**Background**

Growers and spraying contractors with small, steep or wet plots can't take a tractor onto them, and knapsack spraying is slow and exposes the worker. They need a battery-powered six-rotor drone that sprays crops, folds for transport and can be handled by two people at the field's edge.

**Goals**

- Carry a payload of 10 kg, as liquid fertiliser of 1.2 kg a litre.
- Spray at least 1 litre a minute, and empty a full tank on one battery charge with a fifth of the charge left at landing.
- Give full thrust of at least one and a half times the laden weight, for gusts and quick stops.
- Fold and unfold in the field without tools. Folded arms must not swing when the drone stands on a 10 degree slope.

**Constraints**

- Take-off mass: 25 kg at most, the limit of the lighter licence class in our markets.
- Ready to fly: no more than 2.0 m across, blades included.
- Folded: no more than 900 mm across and 700 mm high, to stand in a van beside the chemical drums.
- It works outdoors in dust and in its own spray, which holds salts and solvents, and is rinsed with water after each day.
- Volume: 200 a year.
- Cost: a middle-priced product. Contractors compare it with a season of hired labour, and expect to replace damaged pieces themselves.
- The maker is a small aircraft and equipment builder with its own machining and assembly. Its suppliers cover castings, mouldings, composites, sheet metal, extrusions, springs, rubber, circuit boards and stock drive parts.

---

**1. Start from the laden weight**

10 kg at 1.2 kg a litre is 8.3 litres. I estimate 16 kg dry, so take-off is 26 kg, or 255 N: 42.5 N a rotor in hover. That is already over the 25 kg limit, so mass weighs on every later choice. Three cases size the structure:
- one rotor at its full 82 N;
- the whole laden weight on one end of a skid;
- the blades' own pull at 6,000 rpm.

**2. Six rotors that fit both the field and the van**

Rotors sit 608 mm from the centre, so neighbours are also 608 mm apart. Propellers of 584 mm leave 24 mm between tips and span 1,800 mm.

Arms could fold down or sideways. Folding down puts lift on a simple stop, but with the same hinge radius the hubs face outward, 876 mm across and with their centres about 90 mm above the mud. Sideways, the rotors stay upright and high. I fold each arm 122 degrees about a vertical pivot at 337 mm. The widest points are then the lock knobs, at about 803 mm.

The price is a sequence: the last 40 degrees of opening need the neighbouring motor swung aside.

**3. Arms sized by stiffness**

Thrust acts 470 mm beyond the root clamp: 82 N × 0.47 m = 38.5 N m. A 30 × 1 tube in 6061 has a section modulus of 639 mm³, so it bears 60 MPa against 276 at yield. A 25 × 1 tube would bear 89 MPa, but bends 1.8 times as far and lets the rotor tilt. I keep 30 mm.

A clamp and an inner seat, 72.5 mm apart, hold each root. They take about 620 and 540 N.

**4. A hinge that closes without play**

At the hinge faces the moment is 82 N × 0.271 m = 22 N m. Square 36 mm flanges carry it as compression at their top edge. Pivot and lock sit 18 mm lower and share 22.2 / 0.018 = 1,230 N, roughly 620 N each.

The lock is a captive thumb screw. Its 60 degree cone enters a seat set 0.2 mm off its axis, so 3 mm of travel draws the faces shut. An O-ring drags on it against vibration. An over-centre latch would be quicker, but needs adjusting as it wears.

Two nested disc springs load the pivot with 650 N. At a friction of 0.2 and a mean radius of 4.5 mm on two faces, that gives about 1.2 N m. An outer arm of about 1 kg asks 0.4 N m on a 10 degree slope.

Both halves are 7075, milled.

**5. Direct drive**

Hover needs about 1.2 N m at 4,500 rpm; the bought 6215 motor set is rated at 1.5 and peaks at 3. A reducer would add mass and a wearing part, so there is none. Two 6900 bearings carry the shaft. Their spacers are held to 16 ±0.02 mm, so that the end screw doesn't load the balls.

The speed controller sits under the motor on a finned cover, in the propeller's wash.

**6. Blades that fold and can be replaced**

An aircraft has 12 blades, so 2,400 a year share two injection moulds in PA6-GF30. Carbon would be lighter and stronger, but means laying up each blade.

A blade of about 37 g, with its mass centred some 103 mm out, pulls 0.037 × 0.103 × 628² = 1,500 N at full speed. A 10 mm boss of the 7075 hub takes this, steadied at its top by a cap. Even without the cap it would bear about 147 MPa in bending, against 500 at yield; fatigue at its sharp foot is still to be worked out. The M4 screw only clamps the cap.

The blade's eye is 18 mm thick and ramps down to an 8 mm neck. An eye of 8 mm would make a lighter blade that pulls 1,450 N, but would bear about 62 MPa at full speed, against some 40 in fatigue. At 18 mm a solid eye bears 62 × 8 / 18 × 1,500 / 1,450 = 29 MPa; ours bears more, as core pins leave 2.2 mm holes in the wall close to its narrowest section. The price is a taller hub and about 0.15 kg an aircraft.

**7. A body made of flat pieces**

A cast or moulded shell would seal better, but its tooling must be paid back over 200 a year, and a bent shell is scrap. I use two 3 mm plates 44 mm apart, tied by clamps, seats and six truss panels. Film closes the panels and six drains empty the bay.

**8. Liquid and battery near the middle**

The tank hangs between the legs with the pack on a tray above it, where the pack slides in from the front. A pack under the tank would sit in drips and take the room of the pump and radar.

The liquid's centre is 26 mm behind the middle and the 4.2 kg pack's is 32 mm in front. By these two alone, the balance moves from 5 mm behind when full to 8 mm in front when empty.

Splayed 18 × 1.5 legs carry the tray by pinch clamps and stand on skids 384 mm apart. With the whole weight on one skid end, 149 mm beyond its tee, the tube bears 255 × 149 / 296 = 128 MPa, against 276 at yield.

**9. Two nozzles instead of a boom**

A boom spreads the spray evenly, but adds mass and two more folding arms. Flat-fan tips under two opposite motors use the rotors' wash instead. They give about 0.6 L/min of water each at 3 bar, well within the pump's 5 L/min. The tips hang 140 mm above the ground.

**10. Power and hoses across moving joints**

Hover takes 6 × 1.2 N m × 471 rad/s = 3.4 kW at the shafts, about 91 A from 44.4 V at an efficiency of 84 per cent. At full throttle the controllers hold the total to 210 A, for seconds. The 16 Ah, 15C pack gives 240 A, and an anti-spark plug is the disconnect.

Each arm's leads run inside its tubes in a braided sleeve. They cross the hinge through a 19 mm way with rounded edges, and loose turns supply the 35 mm that folding draws. The arm feeds have no fuse, because none may stop a rotor in flight. But a short at a hinge could then start a fire, so each feed needs one at the distribution board, rated well above its controller's limit: it blows only on a short, which stops that rotor anyway. Still to be checked: that six fuses able to break the pack's short-circuit current fit the board, and that one blows before the pack's own protection cuts off every rotor. Hoses run outside, under the arms.

**Making, at 200 a year**

- Plates, tray and deck: laser-cut 6061. The radar bracket is 5052, cut and folded.
- Tubes: sawn stock, drilled in jigs where they need holes.
- Hinges, hubs, clamps, seats, mounts: milled from bar.
- Bells, shafts, spacers, lock screws, knobs: turned. Motor bases are turned, then milled.
- Tank: rotomoulded HDPE with a 3 mm wall. Its inserts are spin-welded into blind pockets, so that the wall stays whole.
- Gaskets: cut from EPDM sheet.
- Bought: motor sets, controllers, bearings, pump, fittings, nozzles, battery, avionics.

**Assembly and service**

1. Fit the tank's inserts, necks, pump line, radar and tray.
2. Add legs, sockets and skids, then the bottom plate with panels and distribution board.
3. Build each arm on the bench and tighten its root clamp there; the plate bolts later cross that screw's well.
4. Slide in the arms, pin them, connect the leads, fit the flight controller and close the top plate.
5. Fit the balanced propellers, mast and battery, and join the spray hoses. Rotor screws get threadlocker.

A propeller comes off by two screws and the strainer unscrews by hand. Changing a whole arm means lifting the top plate.

**Check against the brief**

- 10 kg payload: not shown. Fertiliser fills the tank to the brim, with no spare room, so the tank must grow a little. Of water it carries only 8.3 kg.
- Take-off mass of 25 kg: missed, at 26 kg. Adding up the pieces suggests nearer 26.8, so the first aircraft must be weighed. Metal plates and tubes are part of the cause. Under the lighter licence it must fly part-filled. To cure this, 26.8 − 25 = 1.8 kg must come out, plus what the arm fuses and the larger tank add: plates and tubes go to carbon fibre, at a higher price and insulated from the aluminium, which it would corrode in salty spray. The rest has to be found in the milled pieces; whether they can give it is still to be worked out.
- Thrust: met by calculation, 6 × 82 / 255 = 1.9 against 1.5, though with all six at once the 210 A may hold it to about 1.7; to be confirmed on a stand.
- Spray rate: 1.2 L/min of water and 1.2 / √1.2 = 1.1 L/min of the denser fertiliser, against 1. Reaching 1 takes 2.5 bar at the tips from a 3.5 bar pump; the loss between is to be measured.
- One tank a charge: 8.3 litres at 1.1 L/min take 7.6 minutes, which at a steady 91 A uses 11.5 Ah of the 12.8 allowed. The current falls as the tank empties, and what this saves is left for transit; to be tested.
- Open size: met, 1,800 mm against 2,000.
- Folded size: met, 803 mm across and 595 mm high, against 900 and 700.
- Folding without tools: met, by six thumb screws.
- Two people: 26.8 / 2 = 13.4 kg each when full; lifting is to be tried.
- Arms still on a slope: to be tested. A polymer bush may have half the friction assumed, which leaves 0.6 N m against 0.4; if they swing, the springs must be stiffer.
- Spray, dust and rinsing: to be tested. The bay drains but has no gaskets, and the motors are vented. So the boards need a sealing coat, the motors sealed bearings and the blackened screws a finish that stands salt.
- Cost: not costed; it must be, against a season of hired labour, before release.

The weakest piece is the blade's eye. Solid, it would bear about 16 MPa in hover and 29 at full speed, against some 40 in fatigue. The cored one must be worked out before the moulds are cut, and pins moved if it comes too near. A thrown blade can injure, so the first mouldings must pass a proof test and a fatigue test before any are sold. A hand that pushes a motor sideways with 150 N puts about 150 × 271 / 37 = 1,100 N on a lock, which also needs a test. So does its hold under vibration, as it could free an arm in flight; if it backs off, it needs a catch.

**To do next**

The model doesn't have these changes yet. All hold up its release.

1. Fuse the arms.
2. Lighten the airframe and weigh it.
3. Enlarge the tank.
4. Protect boards, bearings and screws from spray.

design.py (build123d, millimetres) builds the pieces and their assembly, and ends with product, the parts list, where each made piece names the folder of its shop programs. Its other words: bodies: what moves as one, the first standing still; joins: how the copies of a body hold; joints: a tree, each at 0 in the pose drawn; stops: copies that meet at the end of a range; cables: drawn only; order: each copy with the way it comes from, and how far; show: about six seconds of the product at work; carries: the load of its use; yearly: how many are made in a year; spec: the ratings, loads, sizes and flows of such a product; drives: what moves each axis; tools: tool points with their payload; balances: it walks, flies, swims or balances; tolerances: datums, sizes and fits that matter, by piece. Part 1 of 3:

FILE: design.py
"""Six-rotor crop sprayer with side-folding arms, standing folded on its skids."""

import math
from collections import namedtuple
from functools import cache

from build123d import *


Bore = namedtuple("Bore", "at along d depth tap tap_depth ream sink", defaults=(0, 0, 0, 0))
PX, NX, PY, NY, PZ, NZ = (1, 0, 0), (-1, 0, 0), (0, 1, 0), (0, -1, 0), (0, 0, 1), (0, 0, -1)
RISING, HANGING = (Align.CENTER, Align.CENTER, Align.MIN), (Align.CENTER, Align.CENTER, Align.MAX)
SIDES = (1, -1)
CLEAR, WIDE = {3: 3.4, 4: 4.5}, {3: 3.6, 4: 4.8}  # clearance holes, drilled and laser-cut
PITCH = {3: 0.5, 4: 0.7, 5: 0.8, 10: 1.0}
LEAD_IN, SLIP, SLIT = 0.5, 0.1, 2.5


def sin(a): return math.sin(math.radians(a))
def cos(a): return math.cos(math.radians(a))
def tan(a): return math.tan(math.radians(a))
def polar(r, a): return r * cos(a), r * sin(a)
def mirrored(x, y): return [(i * x, j * y) for i in SIDES for j in SIDES]
def tapped(at, along, size, depth, thread=0): return Bore(at, along, size - PITCH[size], depth, size, thread or depth)


# ---- Centre body. Arm sizes run along the arm from the centre, heights from the arm's axis.
ARMS, ARM_Z = 6, 383
STEP = 360 / ARMS
TUBE_D, TUBE_WALL = 30, 1
PLATE_T, SHEET_T, HALF_GAP = 3, 2, 22
PLATE_FLAT, PLATE_FLAT_HALF, PLATE_WAIST, PLATE_CORNER = 139, 24.5, 129, 4
CLAMP_X, CLAMP_T, CLAMP_HALF, CLAMP_BOLT = 133, 10, 24, 19.5
CLAMP_PINCH_Z, CLAMP_PINCH_HALF, CLAMP_WELL = -18, 6, 6  # its own screw shuts the clamp, before it goes between the plates
DRAIN_R, DRAIN_D = 70, 4
SEAT_X, SEAT_T, SEAT_HALF, SEAT_SCREW = 60.5, 14, 18, 13.5
SEAT_FLOOR, SEAT_WAY, SEAT_PIN_X = 56, 27, 62
SEAT_EDGE = 4  # the main leads pass between the rounded inner corners of two seats
PANEL_R, PANEL_T, PANEL_HALF, PANEL_FOOT = 123, 6, 43, 30
WINDOW_HALF, WINDOW_HIGH, TRUSS_FROM, TRUSS_TO, TRUSS_BAR, WINDOW_CORNER, FILM_T = 13, 16, 18.5, 37.5, 4, 1.6, 0.5
FLOOR_Z, ROOF_Z = ARM_Z - HALF_GAP, ARM_Z + HALF_GAP
BELLY_Z, TOP_Z = FLOOR_Z - PLATE_T, ROOF_Z + PLATE_T

# ---- Arm hinge. Origin: the middle of the faces that meet.
HINGE_X, PIVOT_Y, FOLD = 337, 20, 122
FLANGE_HALF, FLANGE_T, FLANGE_CORNER = 18, 14, 4
SOCKET_D, SOCKET_END, SOCKET_FLOOR, CABLE_WAY, CABLE_EDGE = 35, 45, 13, 19, 1.5
KNUCKLE_R, KNUCKLE_HALF, RELIEF_Y, RELIEF_DEPTH, INNER_R = 6, 10, 11, 7.5, 3
FORK_DEPTH = KNUCKLE_R * tan(FOLD / 2)  # the fork's floor is the folded stop; pushed harder, the motor mount meets the next hinge
PIN_D, BUSH_D, BUSH_LONG, BUSH_FLANGE_D, BUSH_FLANGE_T, RUNNING = 6, 8, 7, 12, 1, 0.03
SLEEVE_Z, SLEEVE_FLOAT = KNUCKLE_HALF + BUSH_FLANGE_T, 0.3  # the sleeve slides in the upper ear, so the springs under the pin's nut set the friction
DISC_D, DISC_BORE, DISC_T, DISC_CONE, DISC_SET = 10, 5.2, 0.5, 0.25, 0.19  # two nested disc springs DIN 2093 A 10, 650 N when set
LUG_HALF, LUG_T, LUG_REACH, LUG_PLAY, LOCK_X = 7, 12, 16.5, 0.5, -10  # the lock's bore is reamed from the inside, past the knuckle
NOSE_D, NOSE_LONG, CONE_LONG, CONE_ANGLE, NOSE_COLLAR = 7, 6.5, 2.5, 60, (6.5, 0.6)  # the nose is wider than the thread, so the screw is captive
LOCK_DRAW, LOCK_SEAT_D, LOCK_PILOT = 0.2, 7.2, 3  # the seat lies off the screw's axis, so its plain cone draws the flanges shut
DRAG_BORE, DRAG_CORD, DRAG_GROOVE, SQUEEZED = 5.5, 1, 1.4, 0.8  # an O-ring on the nose drags in the bore over the whole travel
LOCK_D, LOCK_RELIEF, LOCK_END_D, LOCK_SPARE = 5, (3.8, 1.2), 4, 0.7
KNOB_D, KNOB_HEAD, KNOB_NECK_D, KNOB_LONG, KNOB_PRESS = 12, 6, 7, 10, 0.01  # the stem's knurl grips the knob; a tighter stem would upset the screw under the press
LOCK_TRAVEL = LUG_PLAY + CONE_LONG
LOCK_LONG = CONE_LONG + LUG_T + LOCK_SPARE
BUNG_X, BUNG_D, BUNG_LONG, BUNG_SPREAD = 100, 30, 12, 2  # a split foam bung holds the leads and shuts each tube against the bay
POWER_LEAD, SIGNAL_LEAD, BRAID_D = 3.5, 2.5, 9
LAY = [(POWER_LEAD, 1.8, -0.6), (POWER_LEAD, -1.8, -0.6), (SIGNAL_LEAD, 0, 1.9)]  # each lead's size and place in the braided sleeve
TOP_RIVET, SIDE_RIVET, RIVET_HOLE = 27, 36, 3.3

# ---- Motor mount. Origin: the rotor's axis on the arm's axis.
OUTER_ARM = 271
MOUNT_BACK, MOUNT_NOSE, MOUNT_HALF, MOUNT_TOP, MOUNT_BOTTOM, NOSE_R, SHOULDER_X, SHOULDER = -56, 30, 25, 19, -18, 15, -38, 9
MOUNT_MOUTH, MOUNT_FLOOR, MOUNT_WAY = -82, -44, 24
BAY_BACK, BAY_FRONT, BAY_HALF, BAY_TOP, BAY_R = -40, 20, 22, 14, 6.5
PINCH_X, PINCH_Z, PINCH_HALF, PINCH_BOTTOM, PINCH_END, SLIT_END, MOUNT_RIVET_X = -76, -21.5, 6, -25.5, -70, -60, -66
GROOVE_X, GROOVE_Z, GROOVE_W, GROOVE_DEEP, GROOVE_R = ((-34, -25), (-3, 9)), (-12, -7, -2), 2, 1.2, 10
SIDE_SCREW, TOP_SLOT_X, TOP_SLOT = (-14, -6), -41, (26, 3, 1.5)  # the side screws blank two holes for a lamp's bracket
COVER_T, COVER_SPIGOT, FIN_T, FIN_PITCH, FIN_HIGH, FINS = 3, 1, 1.5, 5.5, 4, 8
COVER_SCREWS = [(x, s * y) for x, y in ((-48, 19), (25, 9)) for s in SIDES]
FIN_TIP = MOUNT_BOTTOM - COVER_T - FIN_HIGH
ESC_BACK, ESC_FRONT, ESC_HALF, ESC_T = -36, 16, 18, 13
ESC_Z = MOUNT_BOTTOM + COVER_SPIGOT
PHASE_X, PHASE_HOLE, PHASE_SLOT, PHASE_WIRE = -24, 10, 22, 3.5  # the motor's plug passes through the slot
MR60, MR60_PITCH, PHASE_Y, LOOP_AT, LOOP_R = (8, 16.6, 8.2), 4.9, -9.5, (2, 0, 3), 13  # 100 mm of lead let the cover down to unplug it

# ---- Motor, in the mount's coordinates
BASE_D, BASE_RIM, BASE_FLOOR, BASE_TOP, VENTS, VENT_W = 70, 2, 24, 28, 24, 5
PILOT_D, PILOT_Z, PILOT_WAY = 26, 17, 19
POST_D, POST_FOOT_D, POST_TOP = 28, 32, 46.5
BASE_SCREWS = [polar(20, 45 + 90 * k) for k in range(4)]
BEARING_ID, BEARING_OD, BEARING_W, INNER_RING_D, OUTER_RING_D, LIP_Z = 10, 22, 6, 13.8, 14.4, 45  # 6900
SPACER_LONG, INNER_SPACER_D = LIP_Z - PILOT_Z - 2 * BEARING_W, 13
SPACER_BAND = 0.02  # plus or minus: the spacers differ by less than a 6900's end play, so the end screw doesn't load the balls
STATOR_D, STATOR_Z, STATOR_H, SLOTS, COIL_END, POLES, AIR_GAP = 62, 29.5, 15, 24, 2.3, 28, 0.4  # 6215
RING_D, RING_T, RING_Z, RING_H = 70, 1.5, 29, 16
BELL_D, BELL_LIP, BELL_RIM, BELL_TOP, BELL_FLAT_D, BELL_CEILING, BELL_CHAMFER = 74, 28.6, 49.5, 53, 32, 47.5, 1
SHAFT_SEAT_D, SHAFT_HEAD_D, SHAFT_HEAD_T, PRESS, END_WASHER_T, END_FLOAT = 13, 15, 1.5, 0.05, 2, 0.2
BEARING_SEAT, JOURNAL = BEARING_OD - 0.015, BEARING_ID - 0.01  # N7, with retaining compound for when the post runs hot, and g6

# ---- Propeller
BLADE_PIVOT, HUB_SCREW, HUB_WAIST, HUB_END_R, HUB_T, HUB_CAP_T, HUB_CAP_HOLE = 25, 10, 11, 10, 5, 3.5, 6.5
ROOT_R, ROOT_T, NECK_T, ROOT_LONG, GATE_FLAT, TOE_IN = 12, 18, 8, 13, 0.3, 3  # glass fibre needs a stouter root than carbon; it ramps down to the neck
BOSS_D, BOSS_SPIGOT, BOSS_THREAD, ROOT_HOLE = 10, 1.5, 12, 10.2  # a blade pulls 1500 N on a boss of the hub that the cap steadies; the screw only clamps cap to boss
PIVOT_ZONE = 0.025  # position of the bosses and of their seats, so that any cap goes on any hub
SHIM_T, WAVE_D, WAVE_BORE, WAVE_T, WAVES, WAVE_GAP, WAVE_SET = 0.5, 16, 10.5, 0.2, 3, 0.7, 0.3  # a wave washer sets the folding friction, 30 N
SKIN, CORE_D, CORE_DRAFT, CORE_PIN_R, CORE_PINS, CORE_PIN_STEP = 3.2, 2.2, 0.5, 8.7, 6, 42  # the root is cored from below; no pin stands in the eye's narrowest section or leaves a weld line in its crown
CORE_SLOTS = [((6.6, 7.6), (36, 7.6)), ((8.8, 2.6), (40, 1.5)), ((8.8, -2.6), (40, -4.5)), ((6.6, -7.6), (32, -11))]
HUB_GAP = ROOT_T + 2 * SHIM_T + WAVE_GAP
POST_HALF, POST_R = 8, 2
POST_REACH = BLADE_PIVOT + POST_R - (ROOT_R + POST_R + (POST_HALF - POST_R) * sin(TOE_IN)) / cos(TOE_IN)  # its corners stop the blades
BLADE_SWING = 90 + TOE_IN
# span, leading edge, chord, pitch angle, height of the leading edge, thickness, land at the edges; the blade is coned up, so that its own pull cancels the thrust's bending
BLADE_ROWS = [(ROOT_LONG, ROOT_R, 2 * ROOT_R, 0, 0, NECK_T, NECK_T), (22, 12, 27, 7, 1.4, 6.6, 4.4), (32, 13, 36, 17, 4.6, 5.2, 1.9), (46, 14, 47, 22, 8.2, 4.2, 1),
              (66, 14, 47, 21, 8.8, 3.9, 0.9), (95, 13, 42, 18, 8.4, 3.6, 0.9), (130, 12, 36, 15, 8, 3.2, 0.9), (170, 10.5, 29, 12, 7.7, 2.7, 0.9),
              (210, 8.5, 22, 10, 7.5, 2.2, 0.9), (245, 6, 16, 8, 7.3, 1.8, 0.9), (267, 4, 12, 7, 7.2, 1.4, 0.9)]

# ---- Landing gear. A leg's z runs up its tube.
SKID_X, SKID_LONG, LEG_Y, SPLAY = 192, 472, 74, 20
LEG_D, LEG_WALL, FOAM_D, FOAM_LONG, FOAM_STRETCH = 18, 1.5, 40, 148, 2
SKID_Z = FOAM_D / 2
TEE_HALF, TEE_LONG, TEE_BOSS_D, TEE_TOP, TEE_FLOOR, TEE_BOLT_Z = 12, 26, 23, 38, 11, 26
LEG_RISE = (BELLY_Z - SKID_Z) / cos(SPLAY)
CUP_HALF_X, CUP_HALF_Y, CUP_R, CUP_HEAD, CUP_D, CUP_MOUTH, CUP_FLOOR, CUP_BOLT_Z, CUP_SCREW = 13, 22, 6, -12, 24, -36, -8, -25, 16.5
LEG_LONG = LEG_RISE + CUP_FLOOR - TEE_FLOOR
COLLAR_IN, COLLAR_OUT, COLLAR_HALF, COLLAR_DEEP, COLLAR_SCREW = -13, 11.5, 23, -16, 17
COLLAR_LUG, COLLAR_LUG_HALF, COLLAR_PINCH, COLLAR_SLIT = 22.5, 6, (18, -11.5), 3
SLOPE = (sin(SPLAY), 0, cos(SPLAY))  # upright, as a leg sees it

# ---- Tank, tray and battery
TANK_TOP, TANK_CREASE, TANK_BOTTOM, TANK_R, TANK_WALL, TANK_DRAFT, TANK_CHINE = 254, 168, 112, 14, 3, 2, 34
TANK_HALF, TANK_FRONT = 108, -142
TANK_SHOULDER, TANK_NOSE, TANK_NOSE_HALF = 132, 218, 42
SUMP_Y, SUMP, SUMP_DEEP, SUMP_R, STERN_Y, STERN_RISE = 18, (120, 76), 8, 6, 130, 20  # the floor drains to a sump, and rises behind the pump
NOTCH_X, NOTCH_D, NOTCH_Z, NOTCH_R = 86, 72, 224, 6
FILLER_Y, FILLER_D, FILLER_HIGH, FILLER_PITCH, FILLER_HOLE = 150, 56, 22, 4, 44
OUTLET_AT, OUTLET_D, OUTLET_HIGH, OUTLET_PITCH, OUTLET_HOLE = (17, SUMP_Y), 34, 14, 3, 22
BOWL_D, BOWL_DEEP, STRAINER_THREAD, STRAINER_D, STRAINER_GRIP = 26, 24, (20, 1.5, 7), 14, 5  # the strainer unscrews by hand and drains the tank; the hoses stay on
NECK_WALL, NECK_RIM = 3, 7
INSERT_D, INSERT_IN, INSERT_COLLAR_D, INSERT_COLLAR, INSERT_THREAD, WALL_BLEND, GASKET_T = 10, 8, 16, 5, 11, 1.5, 2  # spin-welded into blind moulded pockets, so the wall stays whole
INSERT_NUT_D, INSERT_NUT_LONG = 6.3, 12
TRAY_Z, TRAY_HALF, TRAY_FRONT, TRAY_BACK, TRAY_EAR, TRAY_EAR_HALF, TRAY_NOTCH = TANK_TOP + INSERT_COLLAR, 93, -140, 98, 113, 24, 22
TRAY_SCREWS = [(s * x, y) for x, y in ((82, -117), (80, 0), (68, 88)) for s in SIDES]
TRAY_SLOT, TRAY_SLOT_X, TRAY_SLOT_PITCH, TRAY_SLOTS = (42, 6), 29, 13, 16
COLLAR_RISE = (TRAY_Z - SKID_Z) / cos(SPLAY)
COLLAR_X, CUP_X = SKID_X - COLLAR_RISE * sin(SPLAY), SKID_X - LEG_RISE * sin(SPLAY)
PACK, PACK_R, PACK_Y, PACK_Z = (126, 190, 76), 4, -32, TRAY_Z + SHEET_T
STRAP_Y, STRAP_W, STRAP_T, STRAP_SLOT = (-92, 26), 20, 2, (6, 26)
BUFFER_D, BUFFER_HIGH, BUFFER_THREAD, BUFFER_X = 15, 15, 7, 57  # the pack is pushed home against them
BUFFERS = [(s * BUFFER_X, PACK_Y + (PACK[1] + BUFFER_D) / 2) for s in SIDES]
UNDER_Z = TANK_BOTTOM - INSERT_COLLAR
RADAR, RADAR_Y, RADAR_DROP, RADAR_SCREW_Y, RADAR_SCREW_Z, CHEEK, CHEEK_R, BRACKET_W, BEND_R = (136, 76, 17), -68, 22, 29, -10, 16, 4, 80, 2
RADAR_SEAM, RADAR_LEDGE, RADAR_TABS, RADAR_TAB, RADAR_LID_SCREWS, RADAR_LEAD_X = 4, 4, (-8, 46), (22, 3), (-26, 62), -42
BRACKET_SCREWS = mirrored(45, 20)
LINE_Z, PUMP_AT, PUMP_PORT_Y, PUMP_PORT, PUMP_FEET = 78, (-33, 95), 65, 38, mirrored(27, 25)
METER_Y, METER_HALF, METER_FEET = 92, 27, [(19, s * 10) for s in SIDES]
SUCTION_D, SUCTION_BORE, HOSE_D, FITTING_D, FITTING_REACH, PUSH_IN = 12, 8, 8, 19, 24, 12  # 12 and 8 mm push-fit
HOSE_GRIP, PLUG_GRIP = 0.3, 0.04

# ---- Nozzles
NOZZLE_ARMS, CLIP_X = (0, 3), (187, 256)
HEAD_SCREW, HEAD_HALF, HEAD_FLANGE_T, HEAD_HIGH, HEAD_SPIGOT, HEAD_PORT_Z, HEAD_BORE = 3 * FIN_PITCH, 10.5, 3, 38, 12, -28, 6
DROP_D, DROP_WALL, DROP_LONG = 20, 1.5, 120
DROP_BORE = DROP_D - 2 * DROP_WALL
SPIGOT_D = DROP_BORE - 0.3  # room for the epoxy in a drawn bore
VALVE_Z, VALVE_D, NOZZLE_LONG, NOZZLE_THREAD, CAP_D, CAP_WINGS, CAP_HIGH = -14, 28, 44, 22, 34, 42, 22
CLIP_W, CLIP_WALL, CLIP_DROP, CLIP_BORE, CLIP_EYE, CLIP_HALF, CLIP_SCREW_Z = 8, 2, 29, TUBE_D + SLIP, HOSE_D + 0.5, 6.5, -21

# ---- Mast and antennas
MAST_Y, MAST_D, MAST_LONG, MAST_FOOT_D, MAST_FOOT_HIGH, MAST_SOCKET = 106, 5, 153, 17, 28, 10
DISH_D, DISH_T, DISH_HIGH, PUCK_D, PUCK_POINT, PUCK_T, PUCK_TURN = 26, 2, 13, 60, 39, 13, 220
DISH_Z = TOP_Z + MAST_FOOT_HIGH - MAST_SOCKET + MAST_LONG + DISH_HIGH - MAST_SOCKET
WHIP_AT, WHIP_LONG, WHIP_LEAN, SMA_D, SMA_LONG, SMA_NUT = (94, 20), 179, 17, 6.35, 11, 2
AERIALS, AERIAL_D, AERIAL_LONG = [(-98, -24), (-36, 112)], 10, 78  # the receiver's two aerials hang outside the metal body
MAST_GROMMET, MAST_GROMMET_D, MAST_LEAD = (18, 108), 10, 3.5  # the lead's plug passes the hole, and a split grommet closes round the lead

# ---- Electrics inside the body, heights from the arm's axis
BOARD_FLAT, BOARD_TIP, BOARD_T, BOARD_LIFT, STANDOFF_LONG = 51, 55, 2.6, 5, 14
BOARD_Z = BOARD_LIFT - HALF_GAP
DECK_Z = BOARD_Z + BOARD_T + STANDOFF_LONG
STANDOFFS, DECK, DECK_EAR, CONTROLLER = mirrored(*polar(36, 30)), (42, 55), 10, (40, 53, 15)
SIGNAL_Z = DECK_Z + SHEET_T + CONTROLLER[2] / 2
SIGNAL_PLUG, SIGNAL_NOSE = (7, 8, 5), 4
PORTS = {"arm 1": (0, 0), "arm 2": (90, -13), "arm 3": (90, 13), "arm 4": (180, 0), "arm 5": (270, -13), "arm 6": (270, 13), "telemetry": (0, 13), "receiver": (180, 13), "power": (0, -13),
         "pump": (180, -20), "meter": (180, -10), "satellite": (90, 0), "radar": (270, 0)}  # the controller's side, and the place along it
XT60_X, XT60, XT60_PITCH, XT60_NOSE, PLUG_LONG = 20, (7.5, 15.5, 8.2), 7.2, 7, 16
XT30_X, XT30, XT30_PITCH, XT30_NOSE, XT30_PLUG_LONG, XT30_ANGLES = 46.5, (5, 10, 5.2), 5, 5, 11, (150, 330)
JACK_X, JACK, JACK_ANGLE = 48, (7, 7.5, 6), 270
INLET_Y, INLET_HALF, INLET_HOLE, SERVICE_Y, SERVICE_HOLE, PAD_HALF = 43.5, 7, 5.6, -38.5, 2.15, 5.5
XT60_PINS, XT60_PIN_HOLE, XT30_PINS, XT30_PIN_HOLE = XT60_X + XT60[0] - 7.65, 2.7, XT30_X + XT30[0] - 8.05, 1.9
MODULE_R, MODULE_OFF, MODULE, MODULE_ANGLES = 95, 5, (36, 22, 12), (30, 210, 330)
MAIN, MAIN_NOSE, MAIN_PLUG_LONG, MAIN_PITCH, MAIN_LEAD, MAIN_Y, MAIN_EAR, MAIN_FLANGE = (46, 17, 14), (42, 13, 12), 24, 20, 8.5, 100, 28, 5  # QS10 with 6 AWG
XT90_PITCH = 11
GROMMETS, GROMMET_D = [(0, -100), polar(104, 156)], 18
GRIP_HALF, GRIP_LIP, LEAD_D = 2.5, 2.5, 3


# ---- Features that many pieces share
def drill(holes):
    for h in holes:
        with Locations(Plane(h.at, z_dir=h.along).offset(-LEAD_IN)):
            Cylinder((h.ream or h.d) / 2, h.depth + LEAD_IN, align=RISING, mode=Mode.SUBTRACT)
            if h.tap:
                Cylinder(h.tap / 2, h.tap_depth + LEAD_IN, align=RISING, mode=Mode.SUBTRACT)
        if h.sink:
            with Locations(Plane(h.at, z_dir=h.along)):
                Cone(h.sink / 2, h.d / 2 - LEAD_IN, (h.sink - h.d) / 2 + LEAD_IN, align=RISING, mode=Mode.SUBTRACT)


def socket(at, along, d, depth):
    """A seat with its lead-in."""
    with Locations(Plane(at, z_dir=along)):
        Cylinder(d / 2, depth, align=RISING, mode=Mode.SUBTRACT)
        Cone(d / 2 + LEAD_IN, d / 2, LEAD_IN, align=RISING, mode=Mode.SUBTRACT)


def rod(at, along, d, length, mode=Mode.ADD):
    with Locations(Plane(at, z_dir=along)):
        Cylinder(d / 2, length, align=RISING, mode=mode)


def block(x, y, z, mode=Mode.ADD):
    with Locations((sum(x) / 2, sum(y) / 2, sum(z) / 2)):
        Box(abs(x[1] - x[0]), abs(y[1] - y[0]), abs(z[1] - z[0]), mode=mode)


def turned(profile):
    """A solid about z from (diameter, z) corners."""
    with BuildPart() as p:
        with BuildSketch(Plane.XZ):
            Polygon(*[(d / 2, z) for d, z in profile], align=None)
        revolve(axis=Axis.Z)
    return p.part


def tube(d, bore, length, holes=()):
    with BuildPart() as p:
        Cylinder(d / 2, length, align=RISING)
        Cylinder(bore / 2, length, align=RISING, mode=Mode.SUBTRACT)
        drill(holes)
    return p.part


def case(size, corner=3, edge=1):
    with BuildPart() as p:
        with BuildSketch():
            RectangleRounded(size[0], size[1], corner)
        extrude(amount=size[2])
        fillet(p.edges().group_by(Axis.Z)[-1], edge)
    return p.part


# ---- Centre body
def plate_blank():
    with BuildSketch() as s:
        with BuildLine():
            for k in range(ARMS):
                a, b, c = (Vector(PLATE_FLAT, side * PLATE_FLAT_HALF).rotate(Axis.Z, STEP * n) for side, n in ((-1, k), (1, k), (-1, k + 1)))
                Line(a, b)
                ThreePointArc(b, polar(PLATE_WAIST, STEP * (k + 0.5)), c)
        make_face()
        fillet(s.vertices(), PLATE_CORNER)
        with PolarLocations(0, ARMS), Locations(*[(x, side * y) for x, y in ((CLAMP_X, CLAMP_BOLT), (SEAT_X, SEAT_SCREW)) for side in SIDES]):
            Circle(WIDE[3] / 2, mode=Mode.SUBTRACT)
    return s.sketch


def make_top_plate():
    with BuildPart() as p:
        extrude(plate_blank(), PLATE_T, dir=PZ)
        with PolarLocations(PANEL_R, ARMS, STEP / 2):
            Hole(WIDE[3] / 2)
        with Locations((0, MAST_Y)):
            Hole(WIDE[4] / 2)
        with Locations(MAST_GROMMET):
            Hole(MAST_GROMMET_D / 2)
    return p.part


def make_bottom_plate():
    with BuildPart() as p:
        extrude(plate_blank(), PLATE_T, dir=PZ)
        with PolarLocations(PANEL_R, ARMS, STEP / 2), Locations((0, PANEL_FOOT), (0, -PANEL_FOOT)):
            Hole(WIDE[3] / 2)
        with Locations(*STANDOFFS, (MAIN_EAR, MAIN_Y), (-MAIN_EAR, MAIN_Y)):
            Hole(WIDE[3] / 2)
        with Locations(*mirrored(CUP_X, LEG_Y)), Locations((0, CUP_SCREW), (0, -CUP_SCREW)):
            Hole(WIDE[4] / 2)
        with Locations(*GROMMETS):
            Hole(GROMMET_D / 2)
        with Locations(WHIP_AT, *AERIALS):
            Hole(6.8 / 2)  # SMA bulkhead
        with PolarLocations(DRAIN_R, ARMS, STEP / 2):
            Hole(DRAIN_D / 2)
        with BuildSketch(), Locations((0, MAIN_Y)):
            RectangleRounded(MAIN[0] + 0.6, MAIN[1] + 0.6, 1)  # QS10 panel socket
        extrude(amount=PLATE_T, mode=Mode.SUBTRACT)
    return p.part


CLAMP_HOLES = [Bore((0, y, z), (0, 0, -z / HALF_GAP), CLEAR[3], HALF_GAP + 2) for y, z in mirrored(CLAMP_BOLT, HALF_GAP)]
CLAMP_PINCH_HOLES = [Bore((0, -CLAMP_PINCH_HALF, CLAMP_PINCH_Z), PY, CLEAR[3], CLAMP_PINCH_HALF), tapped((0, 0, CLAMP_PINCH_Z), PY, 3, 13, 11.5)]


def make_root_clamp():
    with BuildPart() as p:
        Box(CLAMP_T, 2 * CLAMP_HALF, 2 * HALF_GAP)
        socket((CLAMP_T / 2, 0, 0), NX, TUBE_D + SLIP / 2, CLAMP_T)
        block((-CLAMP_T, CLAMP_T), (-SLIT / 2, SLIT / 2), (-HALF_GAP, 0), Mode.SUBTRACT)
        rod(CLAMP_PINCH_HOLES[0].at, NY, CLAMP_WELL, CLAMP_HALF, Mode.SUBTRACT)
        drill(CLAMP_HOLES + CLAMP_PINCH_HOLES)
    return p.part


SEAT_HOLES = [tapped((0, y, z * HALF_GAP), (0, 0, -z), 3, 9.5, 7.5) for y in (SEAT_SCREW, -SEAT_SCREW) for z in SIDES] + [tapped((SEAT_PIN_X - SEAT_X, 0, HALF_GAP), NZ, 3, 10, 9)]


def make_tube_seat():
    with BuildPart() as p:
        with BuildSketch(Plane.YZ):
            RectangleRounded(2 * SEAT_HALF, 2 * HALF_GAP, 1)
            Circle(SEAT_WAY / 2, mode=Mode.SUBTRACT)
        extrude(amount=SEAT_T / 2, both=True)
        with BuildSketch() as plan:
            Rectangle(SEAT_T, 2 * SEAT_HALF)
            fillet(plan.vertices().group_by(Axis.X)[0], SEAT_EDGE)
        extrude(amount=HALF_GAP, both=True, mode=Mode.INTERSECT)
        socket((SEAT_T / 2, 0, 0), NX, TUBE_D + SLIP, SEAT_X + SEAT_T / 2 - SEAT_FLOOR)
        drill(SEAT_HOLES)
    return p.part


PANEL_HOLES = [tapped((0, 0, HALF_GAP), NZ, 3, 9, 8)] + [tapped((0, s * PANEL_FOOT, -HALF_GAP), PZ, 3, 9, 8) for s in SIDES]


def make_side_panel():
    slant = math.degrees(math.atan2(2 * WINDOW_HIGH, TRUSS_TO - TRUSS_FROM))
    with BuildPart() as p:
        Box(PANEL_T, 2 * PANEL_HALF, 2 * HALF_GAP)
        with BuildSketch(Plane.YZ) as windows:
            for s in SIDES:
                with Locations((s * (TRUSS_FROM + TRUSS_TO) / 2, 0)):
                    Rectangle(TRUSS_TO - TRUSS_FROM, 2 * WINDOW_HIGH)
                    Rectangle(3 * WINDOW_HIGH, TRUSS_BAR, rotation=-s * slant, mode=Mode.SUBTRACT)
            Rectangle(2 * WINDOW_HALF, 2 * WINDOW_HIGH)
            fillet(windows.vertices(), WINDOW_CORNER)
        extrude(amount=PANEL_T, both=True, mode=Mode.SUBTRACT)
        drill(PANEL_HOLES)
    return p.part


def make_side_window():
    with BuildPart() as p:
        with BuildSketch():
            RectangleRounded(2 * PANEL_HALF - 4, 2 * HALF_GAP - 4, 2)
        extrude(amount=FILM_T)
    return p.part


# ---- Arms. Tubes are built along z; their y is the arm's y, their -x is up.
INNER_LONG = HINGE_X - SOCKET_FLOOR - SEAT_FLOOR
OUTER_LONG = OUTER_ARM + MOUNT_FLOOR - SOCKET_FLOOR


def pin_hole(z, along): return Bore((-along[0] * TUBE_D / 2, -along[1] * TUBE_D / 2, z), along, CLEAR[3], 3)


INNER_TUBE_HOLES = [pin_hole(SEAT_PIN_X - SEAT_FLOOR, PX), pin_hole(HINGE_X - TOP_RIVET - SEAT_FLOOR, PX), pin_hole(HINGE_X - SIDE_RIVET - SEAT_FLOOR, NY)]
OUTER_TUBE_HOLES = [pin_hole(TOP_RIVET - SOCKET_FLOOR, PX), pin_hole(SIDE_RIVET - SOCKET_FLOOR, NY), pin_hole(OUTER_ARM + MOUNT_RIVET_X - SOCKET_FLOOR, PY)]


def make_inner_tube(): return tube(TUBE_D, TUBE_D - 2 * TUBE_WALL, INNER_LONG, INNER_TUBE_HOLES)
def make_outer_tube(): return tube(TUBE_D, TUBE_D - 2 * TUBE_WALL, OUTER_LONG, OUTER_TUBE_HOLES)


def make_tube_bung():
    with BuildPart() as p:
        add(turned([(0, 0), (BUNG_D, 0), (BUNG_D, BUNG_LONG - 4), (BUNG_D - 4, BUNG_LONG), (0, BUNG_LONG)]))
        for lead, y, z in LAY:
            with Locations((-BUNG_SPREAD * z, BUNG_SPREAD * y)):
                Hole((lead - 0.2) / 2)
    return p.part


def rivet_holes(way): return [Bore((way * TOP_RIVET, 0, SOCKET_D / 2), NZ, RIVET_HOLE, 6), Bore((way * SIDE_RIVET, SOCKET_D / 2, 0), NY, RIVET_HOLE, 6)]


def rounded_mouth():
    """What is cut from the cable way's edge, where the sleeved leads bend."""
    with BuildPart() as p:
        Cylinder(CABLE_WAY / 2 + CABLE_EDGE, CABLE_EDGE, align=RISING)
        with Locations((0, 0, CABLE_EDGE)):
            Torus(CABLE_WAY / 2 + CABLE_EDGE, CABLE_EDGE, mode=Mode.SUBTRACT)
    return p.part


def hinge_socket(way):
    rod((way * FLANGE_T, 0, 0), (way, 0, 0), SOCKET_D, SOCKET_END - FLANGE_T)
    socket((way * SOCKET_END, 0, 0), (-way, 0, 0), TUBE_D + SLIP, SOCKET_END - SOCKET_FLOOR)
    rod((0, 0, 0), (way, 0, 0), CABLE_WAY, FLANGE_T, Mode.SUBTRACT)
    with Locations(Plane((0, 0, 0), z_dir=(way, 0, 0))):
        add(rounded_mouth(), mode=Mode.SUBTRACT)


INNER_HINGE_HOLES = rivet_holes(-1) + [Bore((0, PIVOT_Y, FLANGE_HALF), NZ, PIN_D - 0.2, 2 * FLANGE_HALF + 3, ream=PIN_D), Bore((0, PIVOT_Y, FLANGE_HALF), NZ, BUSH_D - 0.2, 10, ream=BUSH_D)]
OUTER_HINGE_HOLES = rivet_holes(1) + [Bore((0, PIVOT_Y, KNUCKLE_HALF), NZ, BUSH_D - 0.2, 2 * KNUCKLE_HALF + 4, ream=BUSH_D), tapped((LOCK_X, -FLANGE_HALF - LUG_T, 0), PY, LOCK_D, LUG_T + 2, LUG_T - NOSE_LONG + 2),
                                      Bore((LOCK_X, -FLANGE_HALF - LUG_PLAY, 0), NY, NOSE_D - 0.2, NOSE_LONG, ream=NOSE_D, sink=NOSE_D + 0.6)]
LOCK_SEAT_DEEP = LOCK_SEAT_D / 2 / tan(CONE_ANGLE / 2)
LOCK_SEAT = Bore((LOCK_X - LOCK_DRAW, -FLANGE_HALF, 0), PY, LOCK_PILOT, 6.5)


def make_inner_hinge():
    with BuildPart() as p:
        with BuildSketch(Plane.YZ) as flange:
            with Locations((-FLANGE_HALF, 0)):
                Rectangle(FLANGE_HALF + PIVOT_Y + KNUCKLE_R, 2 * FLANGE_HALF, align=(Align.MIN, Align.CENTER))
            fillet(flange.vertices().group_by(Axis.X)[0], FLANGE_CORNER)
        extrude(amount=-FLANGE_T)
        rod((0, PIVOT_Y, -FLANGE_HALF), PZ, 2 * KNUCKLE_R, 2 * FLANGE_HALF)
        with BuildSketch(Plane.YZ.offset(-FORK_DEPTH)), Locations((RELIEF_Y, -SLEEVE_Z)):
            RectangleRounded(2 * PIVOT_Y, 2 * SLEEVE_Z + BUSH_FLANGE_T + SLEEVE_FLOAT, INNER_R, align=(Align.MIN, Align.MIN))
        extrude(amount=FORK_DEPTH + KNUCKLE_R, mode=Mode.SUBTRACT)
        hinge_socket(-1)
        with Locations(Plane(LOCK_SEAT.at, z_dir=LOCK_SEAT.along)):
            Cone(LOCK_SEAT_D / 2, 0, LOCK_SEAT_DEEP, align=RISING, mode=Mode.SUBTRACT)
        drill([LOCK_SEAT, *INNER_HINGE_HOLES])
    return p.part


def make_outer_hinge():
    with BuildPart() as p:
        with BuildSketch(Plane.YZ) as flange:
            RectangleRounded(2 * FLANGE_HALF, 2 * FLANGE_HALF, FLANGE_CORNER)
            Rectangle(PIVOT_Y + KNUCKLE_R, 2 * KNUCKLE_HALF, align=(Align.MIN, Align.CENTER))
            Rectangle(FLANGE_HALF + LUG_T, 2 * LUG_HALF, align=(Align.MAX, Align.CENTER))
            fillet([v for v in flange.vertices() if abs(abs(v.X) - FLANGE_HALF) < 0.01 and abs(v.Y) <= KNUCKLE_HALF + 0.01], INNER_R)
        extrude(amount=FLANGE_T)
        rod((0, PIVOT_Y, -KNUCKLE_HALF), PZ, 2 * KNUCKLE_R, 2 * KNUCKLE_HALF)
        block((-LUG_REACH, 0), (-FLANGE_HALF - LUG_T, -FLANGE_HALF - LUG_PLAY), (-LUG_HALF, LUG_HALF))
        with BuildSketch(Plane.YZ), Locations(*[(RELIEF_Y + PIVOT_Y / 2, s * (KNUCKLE_HALF + PIVOT_Y / 2)) for s in SIDES]):
            RectangleRounded(PIVOT_Y, PIVOT_Y, INNER_R)
        extrude(amount=RELIEF_DEPTH, mode=Mode.SUBTRACT)
        hinge_socket(1)
        drill(OUTER_HINGE_HOLES)
    return p.part


NOSE_GROOVE = NOSE_LONG - NOSE_COLLAR[1] - DRAG_GROOVE
LOCK_NOSE = [(NOSE_D - RUNNING - 2 * CONE_LONG * tan(CONE_ANGLE / 2), 0), (NOSE_D - RUNNING, CONE_LONG), (NOSE_D - RUNNING, NOSE_GROOVE)]
LOCK_WAIST = [(DRAG_BORE, NOSE_GROOVE), (DRAG_BORE, NOSE_GROOVE + DRAG_GROOVE), (NOSE_COLLAR[0], NOSE_GROOVE + DRAG_GROOVE), (NOSE_COLLAR[0], NOSE_LONG),
              (LOCK_RELIEF[0], NOSE_LONG), (LOCK_RELIEF[0], NOSE_LONG + LOCK_RELIEF[1]), (LOCK_D, NOSE_LONG + LOCK_RELIEF[1])]
LOCK_STEM = [(LOCK_D, LOCK_LONG), (LOCK_END_D + KNOB_PRESS, LOCK_LONG), (LOCK_END_D + KNOB_PRESS, LOCK_LONG + KNOB_LONG - LEAD_IN), (LOCK_END_D - 0.6, LOCK_LONG + KNOB_LONG)]
KNOB_PROFILE = [(KNOB_NECK_D, 0), (KNOB_NECK_D, KNOB_LONG - KNOB_HEAD), (KNOB_D, KNOB_LONG - KNOB_HEAD), (KNOB_D, KNOB_LONG - LEAD_IN), (KNOB_D - 1, KNOB_LONG)]


def make_lock_screw(): return turned([(0, 0), *LOCK_NOSE, *LOCK_WAIST, *LOCK_STEM, (0, LOCK_LONG + KNOB_LONG)])
def make_lock_knob(): return turned([(LOCK_END_D, 0), *KNOB_PROFILE, (LOCK_END_D, KNOB_LONG)])  # knurled, and pressed on the screw's knurled end


def make_drag_ring():
    with BuildPart() as p:
        Torus((DRAG_BORE + DRAG_CORD) / 2, DRAG_CORD / 2)
    return p.part


def make_hinge_bush():
    bore, d = PIN_D + RUNNING, BUSH_D + 2 * RUNNING
    return turned([(bore, -BUSH_LONG), (d, -BUSH_LONG), (d, 0), (BUSH_FLANGE_D, 0), (BUSH_FLANGE_D, BUSH_FLANGE_T), (bore, BUSH_FLANGE_T)])


SLEEVE_LONG = FLANGE_HALF + SLEEVE_FLOAT - SLEEVE_Z
SLEEVE_PROFILE = [(BUSH_D - 0.5, SLEEVE_LONG), (BUSH_D - RUNNING, SLEEVE_LONG - 0.25), (BUSH_D - RUNNING, BUSH_FLANGE_T), (BUSH_FLANGE_D, BUSH_FLANGE_T), (BUSH_FLANGE_D, 0)]
SHOULDER_LONG, PIN_THREAD_D, PIN_THREAD, PIN_HEAD = 35, 5, 9.5, (10, 4.5)  # ISO 7379


def make_hinge_sleeve(): return turned([(PIN_D, SLEEVE_LONG), *SLEEVE_PROFILE, (PIN_D, 0)])


def make_disc_spring(): return turned([(DISC_D, 0), (DISC_BORE, DISC_CONE), (DISC_BORE, DISC_CONE + DISC_T), (DISC_D, DISC_T)])


def make_hinge_pin():
    with BuildPart() as p:
        Cylinder(PIN_HEAD[0] / 2, PIN_HEAD[1], align=RISING)
        Cylinder((PIN_D - RUNNING) / 2, SHOULDER_LONG, align=HANGING)
        Cylinder(PIN_THREAD_D / 2, SHOULDER_LONG + PIN_THREAD, align=HANGING)
        with BuildSketch(Plane.XY.offset(PIN_HEAD[1])):
            RegularPolygon(1.5, 6, major_radius=False)
        extrude(amount=-2.5, mode=Mode.SUBTRACT)
    return p.part


def make_blind_rivet():  # ISO 15977 3.2 x 8, as set
    grip = (SOCKET_D - TUBE_D) / 2 + TUBE_WALL + 0.15
    return turned([(1.8, 1.1), (3.6, 1.1), (5.6, 0.7), (6.5, 0.2), (6.5, 0), (RIVET_HOLE, 0), (RIVET_HOLE, -grip), (4.4, -grip), (4.4, -grip - 1.5), (3.2, -grip - 3), (0, -grip - 3), (0, -1), (1.8, -1)])


def mount_outline():
    with BuildSketch() as s:
        with Locations((MOUNT_BACK, 0)):
            Rectangle(MOUNT_NOSE - MOUNT_BACK, 2 * MOUNT_HALF, align=(Align.MIN, Align.CENTER))
        fillet(s.vertices().group_by(Axis.X)[-1], NOSE_R)
    return s.sketch


def bay_outline(play=0):
    with BuildSketch() as s, Locations(((BAY_BACK + BAY_FRONT) / 2, 0)):
        RectangleRounded(BAY_FRONT - BAY_BACK - 2 * play, 2 * (BAY_HALF - play), BAY_R - play)
    return s.sketch


MOUNT_COVER_HOLES = [tapped((x, y, MOUNT_BOTTOM), PZ, 3, 8.5, 6.5) for x, y in COVER_SCREWS]
MOUNT_SIDE_HOLES = [Bore((PINCH_X, -PINCH_HALF, PINCH_Z), PY, CLEAR[3], PINCH_HALF), tapped((PINCH_X, PINCH_HALF, PINCH_Z), NY, 3, PINCH_HALF + 2, PINCH_HALF + 0.5), Bore((MOUNT_RIVET_X, -SOCKET_D / 2, 0), PY, RIVET_HOLE, 6)]
MOUNT_BLANKED_HOLES = [tapped((SIDE_SCREW[0], s * MOUNT_HALF, SIDE_SCREW[1]), (0, -s, 0), 3, 6, 4.5) for s in SIDES]


def make_motor_mount():
    with BuildPart() as p:
        extrude(Pos(0, 0, MOUNT_BOTTOM) * mount_outline(), MOUNT_TOP - MOUNT_BOTTOM)
        with BuildSketch(Plane.YZ.offset(MOUNT_BACK)), Locations(*[(s * MOUNT_HALF, MOUNT_TOP) for s in SIDES]):
            RegularPolygon(SHOULDER, 4)
        extrude(amount=SHOULDER_X - MOUNT_BACK, mode=Mode.SUBTRACT)
        with BuildSketch(Plane.YZ.offset(MOUNT_MOUTH)) as collar:
            Circle(SOCKET_D / 2)
            Rectangle(2 * PINCH_HALF, -PINCH_BOTTOM, align=(Align.CENTER, Align.MAX))
            fillet([v for v in collar.vertices() if abs(abs(v.X) - PINCH_HALF) < 0.01 and v.Y > PINCH_BOTTOM + 1], INNER_R)
        extrude(amount=MOUNT_BACK - MOUNT_MOUTH)
        block((PINCH_END, MOUNT_BACK), (-MOUNT_HALF, MOUNT_HALF), (PINCH_BOTTOM, MOUNT_BOTTOM), Mode.SUBTRACT)
        extrude(Pos(0, 0, MOUNT_BOTTOM) * bay_outline(), BAY_TOP - MOUNT_BOTTOM, mode=Mode.SUBTRACT)
        socket((MOUNT_MOUTH, 0, 0), PX, TUBE_D + SLIP / 2, MOUNT_FLOOR - MOUNT_MOUTH)
        rod((MOUNT_FLOOR, 0, 0), PX, MOUNT_WAY, BAY_BACK - MOUNT_FLOOR, Mode.SUBTRACT)
        with BuildSketch():
            SlotCenterPoint((MOUNT_MOUTH, 0), (SLIT_END, 0), SLIT)
        extrude(amount=PINCH_BOTTOM, mode=Mode.SUBTRACT)
        for z in GROOVE_Z:
            with BuildSketch(Plane.XY.offset(z)):
                for back, front in GROOVE_X:
                    with Locations(*[((back + front) / 2, s * (MOUNT_HALF - GROOVE_DEEP + GROOVE_R)) for s in SIDES]):
                        SlotCenterToCenter(front - back, 2 * GROOVE_R)
            extrude(amount=GROOVE_W, mode=Mode.SUBTRACT)
        for x, (long, wide, deep) in ((TOP_SLOT_X, TOP_SLOT), (PHASE_X, (PHASE_SLOT, PHASE_HOLE, MOUNT_TOP - BAY_TOP))):
            with BuildSketch(Plane.XY.offset(MOUNT_TOP)), Locations((x, 0)):
                SlotOverall(long, wide, rotation=90)
            extrude(amount=-deep, mode=Mode.SUBTRACT)
        socket((0, 0, MOUNT_TOP), NZ, PILOT_D + SLIP, MOUNT_TOP - PILOT_Z + END_FLOAT)
        for at, d in [((0, 0), PILOT_WAY), *((at, CLEAR[3]) for at in BASE_SCREWS)]:
            rod((*at, BAY_TOP), PZ, d, MOUNT_TOP - BAY_TOP, Mode.SUBTRACT)
        drill(MOUNT_COVER_HOLES + MOUNT_SIDE_HOLES + MOUNT_BLANKED_HOLES)
    return p.part


def make_mount_cover():
    with BuildPart() as p:
        extrude(mount_outline(), -COVER_T)
        extrude(bay_outline(SLIP), COVER_SPIGOT)
        with BuildSketch(Plane.XY.offset(-COVER_T)), GridLocations(FIN_PITCH, 0, FINS, 1):
            Rectangle(FIN_T, 2 * BAY_HALF)
        extrude(amount=-FIN_HIGH)
        with Locations(*COVER_SCREWS):
            Hole(CLEAR[3] / 2)
        with Locations((HEAD_SCREW, 0), (-HEAD_SCREW, 0)):
            Hole(3 / 2)  # M3, for a nozzle head
    return p.part


def make_speed_controller():
    with BuildPart() as p:
        with Locations(((ESC_BACK + ESC_FRONT) / 2, 0)):
            add(case((ESC_FRONT - ESC_BACK, 2 * ESC_HALF, ESC_T)))
        with Locations((ESC_BACK + 1, PHASE_Y, ESC_T)):
            add(connector(MR60, MR60[0], MR60[0], XT60_NOSE, Mode.ADD))
    return p.part


def make_phase_plug(): return connector(MR60, PLUG_LONG, 0, XT60_NOSE, Mode.SUBTRACT)


def make_phase_grommet():
    d, long = PHASE_HOLE + 0.2, BASE_FLOOR - MOUNT_TOP
    return turned([(d - 2, 1.5), (d + 3, 1.5), (d + 3, 0), (d, 0), (d, -long), (d - 2, -long)])


# ---- Motor
def make_motor_base():
    with BuildPart() as p:
        add(turned([(BEARING_OD + 1, PILOT_Z), (PILOT_D, PILOT_Z), (PILOT_D, MOUNT_TOP), (BASE_D, MOUNT_TOP), (BASE_D, BASE_TOP), (POST_FOOT_D, BASE_TOP), (POST_FOOT_D, STATOR_Z), (POST_D, STATOR_Z),
                    (POST_D, POST_TOP - LEAD_IN), (POST_D - 1, POST_TOP), (PILOT_WAY, POST_TOP), (PILOT_WAY, LIP_Z), (BEARING_SEAT, LIP_Z), (BEARING_SEAT, PILOT_Z + LEAD_IN)]))
        with BuildSketch(Plane.XY.offset(BASE_FLOOR)):
            Circle(BASE_D / 2 - BASE_RIM)
            Circle(POST_FOOT_D / 2, mode=Mode.SUBTRACT)
            with PolarLocations(BASE_D / 2, VENTS):
                Rectangle(3 * BASE_RIM, VENT_W)
        extrude(amount=BASE_TOP - BASE_FLOOR, mode=Mode.SUBTRACT)
        with Locations(*BASE_SCREWS):
            Hole(3 / 2)  # M3
        with Locations((PHASE_X, 0)):
            Hole(PHASE_HOLE / 2)
    return p.part


BELL_OUTSIDE = [(BELL_FLAT_D, BELL_TOP), (BELL_D - 2 * BELL_CHAMFER, BELL_RIM), (BELL_D, BELL_RIM - BELL_CHAMFER), (BELL_D, BELL_LIP)]
BELL_INSIDE = [(RING_D + 1, BELL_LIP), (RING_D + SLIP / 2, BELL_LIP + LEAD_IN), (RING_D + SLIP / 2, RING_Z + RING_H), (RING_D - 2 * RING_T, RING_Z + RING_H), (RING_D - 2 * RING_T, BELL_CEILING), (SHAFT_SEAT_D, BELL_CEILING)]


def make_motor_bell():
    with BuildPart() as p:
        add(turned(BELL_OUTSIDE + BELL_INSIDE + [(SHAFT_SEAT_D, BELL_TOP - 0.3), (SHAFT_SEAT_D + 0.6, BELL_TOP)]))
        with Locations((HUB_SCREW, 0), (-HUB_SCREW, 0)):
            Hole(3 / 2)  # M3
    return p.part


SHAFT_END = PILOT_Z + END_FLOAT
SHAFT_PROFILE = [(BEARING_ID - 1, SHAFT_END), (JOURNAL, SHAFT_END + LEAD_IN), (JOURNAL, LIP_Z), (SHAFT_SEAT_D - 0.4, LIP_Z), (SHAFT_SEAT_D + PRESS, LIP_Z + 0.8), (SHAFT_SEAT_D + PRESS, BELL_TOP),
                 (SHAFT_HEAD_D, BELL_TOP), (SHAFT_HEAD_D, BELL_TOP + SHAFT_HEAD_T)]
SHAFT_HOLE = tapped((0, 0, SHAFT_END), PZ, 4, 13, 10)


def make_motor_shaft():
    with BuildPart() as p:
        add(turned([(0, SHAFT_END), *SHAFT_PROFILE, (0, BELL_TOP + SHAFT_HEAD_T)]))
        drill([SHAFT_HOLE])
    return p.part


def make_inner_spacer(): return tube(INNER_SPACER_D, BEARING_ID + 0.2, SPACER_LONG)
def make_outer_spacer(): return tube(BEARING_OD - 0.2, PILOT_WAY, SPACER_LONG)
def make_end_washer(): return tube(INNER_SPACER_D, CLEAR[4], END_WASHER_T)
def make_bearing_inner_ring(): return tube(INNER_RING_D, BEARING_ID, BEARING_W)
def make_bearing_outer_ring(): return tube(BEARING_OD, OUTER_RING_D, BEARING_W)


def make_stator():
    r = STATOR_D / 2
    with BuildPart() as p:
        with BuildSketch():
            Circle(r)
            Circle((POST_D + SLIP / 2) / 2, mode=Mode.SUBTRACT)
            with PolarLocations(r - 4, SLOTS, 180 / SLOTS):
                Rectangle(12, 1.2, mode=Mode.SUBTRACT)
        extrude(amount=STATOR_H)
        with Locations((0, 0, STATOR_H / 2)), PolarLocations(r - 6, SLOTS):
            Box(8, 4, STATOR_H + 2 * COIL_END)  # coils
    return p.part


def make_magnet_ring():
    inside = STATOR_D / 2 + AIR_GAP
    with BuildPart() as p:
        with BuildSketch():
            Circle(RING_D / 2)
            Circle(RING_D / 2 - RING_T, mode=Mode.SUBTRACT)
            with PolarLocations(inside + 1.25, POLES):
                Rectangle(2.5, 5.6)
        extrude(amount=RING_H)
    return p.part


# ---- Propeller
# Blades are paired within 0.1 g. Each propeller is built on the bench and balanced on a mandrel to 2 g mm; so is each bell, with epoxy on its ceiling.
def hub_outline():
    with BuildSketch() as s:
        with BuildLine():
            lean = 2 * math.degrees(math.atan((HUB_WAIST - HUB_END_R) / BLADE_PIVOT))
            x, y = BLADE_PIVOT + HUB_END_R * sin(lean), HUB_END_R * cos(lean)
            for side in SIDES:
                ThreePointArc((side * x, side * y), (0, side * HUB_WAIST), (-side * x, side * y))
                ThreePointArc((side * x, y), (side * (BLADE_PIVOT + HUB_END_R), 0), (side * x, -y))
        make_face()
    return s.sketch


PIVOTS, BOSS_TOP = [(s * BLADE_PIVOT, 0) for s in SIDES], HUB_T + HUB_GAP + BOSS_SPIGOT
BOSS_HOLES = [tapped((*at, BOSS_TOP), NZ, 4, BOSS_TOP, BOSS_THREAD) for at in PIVOTS]

def make_propeller_hub():
    with BuildPart() as p:
        extrude(hub_outline(), HUB_T, dir=PZ)
        with BuildSketch(Plane.XY.offset(HUB_T)):
            RectangleRounded(2 * POST_REACH, 2 * POST_HALF, POST_R)
        extrude(amount=HUB_GAP)
        with Locations(*PIVOTS):
            Cylinder((BOSS_D - RUNNING) / 2, BOSS_TOP, align=RISING)
        chamfer(p.edges().group_by(Axis.Z)[-1], LEAD_IN)
        socket((0, 0, 0), PZ, SHAFT_HEAD_D + SLIP / 2, SHAFT_HEAD_T + 0.5)
        with GridLocations(2 * HUB_SCREW, 0, 2, 1):
            Hole(CLEAR[3] / 2)
        drill(BOSS_HOLES)
    return p.part


def make_hub_cap():
    with BuildPart() as p:
        extrude(hub_outline(), HUB_CAP_T, dir=PZ)
        with GridLocations(2 * HUB_SCREW, 0, 2, 1):
            Hole(HUB_CAP_HOLE / 2)
        Hole(4 / 2)
        with Locations(*PIVOTS):
            Cylinder(BOSS_D / 2, BOSS_SPIGOT, align=RISING, mode=Mode.SUBTRACT)
            Hole(CLEAR[4] / 2)
    return p.part


def make_blade_washer(): return tube(2 * HUB_END_R, ROOT_HOLE, SHIM_T)


def make_wave_washer():
    rise = WAVE_GAP + WAVE_SET - WAVE_T
    rims = [Edge.make_spline([(*polar(d / 2, a), rise * (1 - cos(WAVES * a)) / 2) for a in range(0, 360, 15)], periodic=True) for d in (WAVE_BORE, WAVE_D)]
    with BuildPart() as p:
        extrude(Face.make_surface_from_curves(*rims), WAVE_T, dir=PZ)
    return p.part


def blade_line(row, u, side):
    """A point of a blade section, u from the leading edge to the trailing one: on its back (side 1), face (-1) or camber line (0)."""
    span, lead, chord, pitch, high, thick, land = row
    belly = 2.6 * math.sqrt(u) * (1 - u) * (thick - land) / 2
    return Vector(span, lead - u * chord * cos(pitch), high - u * chord * sin(pitch) + 0.7 * belly + side * (land / 2 + belly))


def blade_section(row):
    marks = (0, 0.06, 0.18, 0.35, 0.55, 0.78, 1)
    back, face = ([blade_line(row, u, side) for u in marks] for side in SIDES)
    return Face(Wire([Edge.make_spline(back, parameters=marks), Edge.make_line(back[-1], face[-1]), Edge.make_spline(face[::-1], parameters=[1 - u for u in marks[::-1]]), Edge.make_line(face[0], back[0])]))


@cache
def blade_blank():
    with BuildPart() as root:
        with BuildSketch(Plane.XY.offset(-ROOT_T / 2)):
            Circle(ROOT_R)
            Rectangle(ROOT_LONG, 2 * ROOT_R, align=(Align.MIN, Align.CENTER))
        extrude(amount=ROOT_T)
        chamfer(root.edges().filter_by(Axis.Y).group_by(Axis.X)[-1], (ROOT_T - NECK_T) / 2)  # the ramps leave an end face that is the blade's first section
    with BuildPart() as p:
        loft([blade_section(row) for row in BLADE_ROWS])
        add(root.part)
        split(bisect_by=Plane.YZ.offset(GATE_FLAT - ROOT_R))  # the gate is trimmed here
        Hole(ROOT_HOLE / 2)
    return p.part


@cache
def blade_core():
    """What the mould keeps free under the root's skin."""
    with BuildPart() as p:
        with BuildSketch(Plane.XY.offset(-ROOT_T)):
            with PolarLocations(CORE_PIN_R, CORE_PINS, 180 - CORE_PIN_STEP * (CORE_PINS - 1) / 2, CORE_PIN_STEP * CORE_PINS):
                Circle(CORE_D / 2)
            for ends in CORE_SLOTS:
                SlotArc(Edge.make_line(*ends), CORE_D)
        extrude(amount=2 * ROOT_T, taper=CORE_DRAFT)
        add(Pos(0, 0, -SKIN) * blade_blank(), mode=Mode.INTERSECT)
    return p.part


@cache
def make_blade_ccw():
    with BuildPart() as p:
        add(blade_blank())
        add(blade_core(), mode=Mode.SUBTRACT)
    return p.part


def make_blade_cw():
    with BuildPart() as p:
        add(mirror(make_blade_ccw(), Plane.XZ, mode=Mode.PRIVATE))
    return p.part


# ---- Landing gear
def cross_hole(z, along, d): return Bore((-along[0] * d / 2, -along[1] * d / 2, z), along, CLEAR[3], d + 2)


LEG_HOLES = [cross_hole(z, PY, LEG_D) for z in (TEE_BOLT_Z - TEE_FLOOR, LEG_LONG - CUP_FLOOR + CUP_BOLT_Z)]
SKID_HOLES = [cross_hole(SKID_LONG / 2 + s * LEG_Y, PX, LEG_D) for s in SIDES]
TEE_HOLES = [cross_hole(TEE_BOLT_Z, PY, TEE_BOSS_D), cross_hole(0, PX, 2 * TEE_HALF)]


def make_leg(): return tube(LEG_D, LEG_D - 2 * LEG_WALL, LEG_LONG, LEG_HOLES)
def make_skid(): return tube(LEG_D, LEG_D - 2 * LEG_WALL, SKID_LONG, SKID_HOLES)
def make_foam_sleeve(): return tube(FOAM_D, LEG_D - FOAM_STRETCH, FOAM_LONG)


def make_skid_tee():
    with BuildPart() as p:
        with BuildSketch(Plane.XZ):
            Circle(TEE_HALF)
            Rectangle(2 * TEE_HALF, TEE_HALF, align=(Align.CENTER, Align.MIN))
        extrude(amount=TEE_LONG / 2, both=True)
        rod((0, 0, TEE_HALF), PZ, TEE_BOSS_D, TEE_TOP - TEE_HALF)
        socket((0, 0, TEE_TOP), NZ, LEG_D + SLIP, TEE_TOP - TEE_FLOOR)
        socket((0, -TEE_LONG / 2, 0), PY, LEG_D + SLIP, TEE_LONG)
        drill(TEE_HOLES)
    return p.part


def slope_holes(y): return [tapped((0, s * y, 0), tuple(-v for v in SLOPE), 4, 21, 20) for s in SIDES]


CUP_BOLT_HOLES = [cross_hole(CUP_BOLT_Z, PY, CUP_D)]


def make_leg_socket():
    with BuildPart() as p:
        with BuildSketch(Plane.XY.offset(CUP_HEAD)):
            RectangleRounded(2 * CUP_HALF_X, 2 * CUP_HALF_Y, CUP_R)
        extrude(amount=-2 * CUP_HEAD)
        split(bisect_by=Plane((0, 0, 0), z_dir=SLOPE), keep=Keep.BOTTOM)
        rod((0, 0, CUP_HEAD), NZ, CUP_D, CUP_HEAD - CUP_MOUTH)
        socket((0, 0, CUP_MOUTH), PZ, LEG_D + SLIP, CUP_FLOOR - CUP_MOUTH)
        drill(slope_holes(CUP_SCREW) + CUP_BOLT_HOLES)
    return p.part


COLLAR_PINCH_HOLES = [Bore((COLLAR_PINCH[0], -COLLAR_LUG_HALF, COLLAR_PINCH[1]), PY, CLEAR[3], 2 * COLLAR_LUG_HALF + 2)]


def make_tank_clamp():
    with BuildPart() as p:
        with BuildSketch(Plane.XY.offset(COLLAR_DEEP)) as outline:
            with Locations((COLLAR_IN, 0)):
                RectangleRounded(COLLAR_OUT - COLLAR_IN, 2 * COLLAR_HALF, 5, align=(Align.MIN, Align.CENTER))
            Rectangle(COLLAR_LUG, 2 * COLLAR_LUG_HALF, align=(Align.MIN, Align.CENTER))
            fillet([v for v in outline.vertices() if abs(v.X - COLLAR_OUT) < 0.01 and abs(v.Y) < COLLAR_LUG_HALF + 1], INNER_R)
            Rectangle(COLLAR_LUG, COLLAR_SLIT, align=(Align.MIN, Align.CENTER), mode=Mode.SUBTRACT)
        extrude(amount=-2 * COLLAR_DEEP)
        split(bisect_by=Plane((0, 0, 0), z_dir=SLOPE), keep=Keep.BOTTOM)
        socket((0, 0, COLLAR_DEEP), PZ, LEG_D + SLIP / 2, -2 * COLLAR_DEEP)
        drill(slope_holes(COLLAR_SCREW) + COLLAR_PINCH_HOLES)
    return p.part


# ---- Tank
def shifted(points, at): return [(x + at[0], y + at[1]) for x, y in points]


UNDER_INSERTS = shifted(BRACKET_SCREWS, (0, RADAR_Y)) + shifted(PUMP_FEET, PUMP_AT) + shifted(METER_FEET, (OUTLET_AT[0], METER_Y))
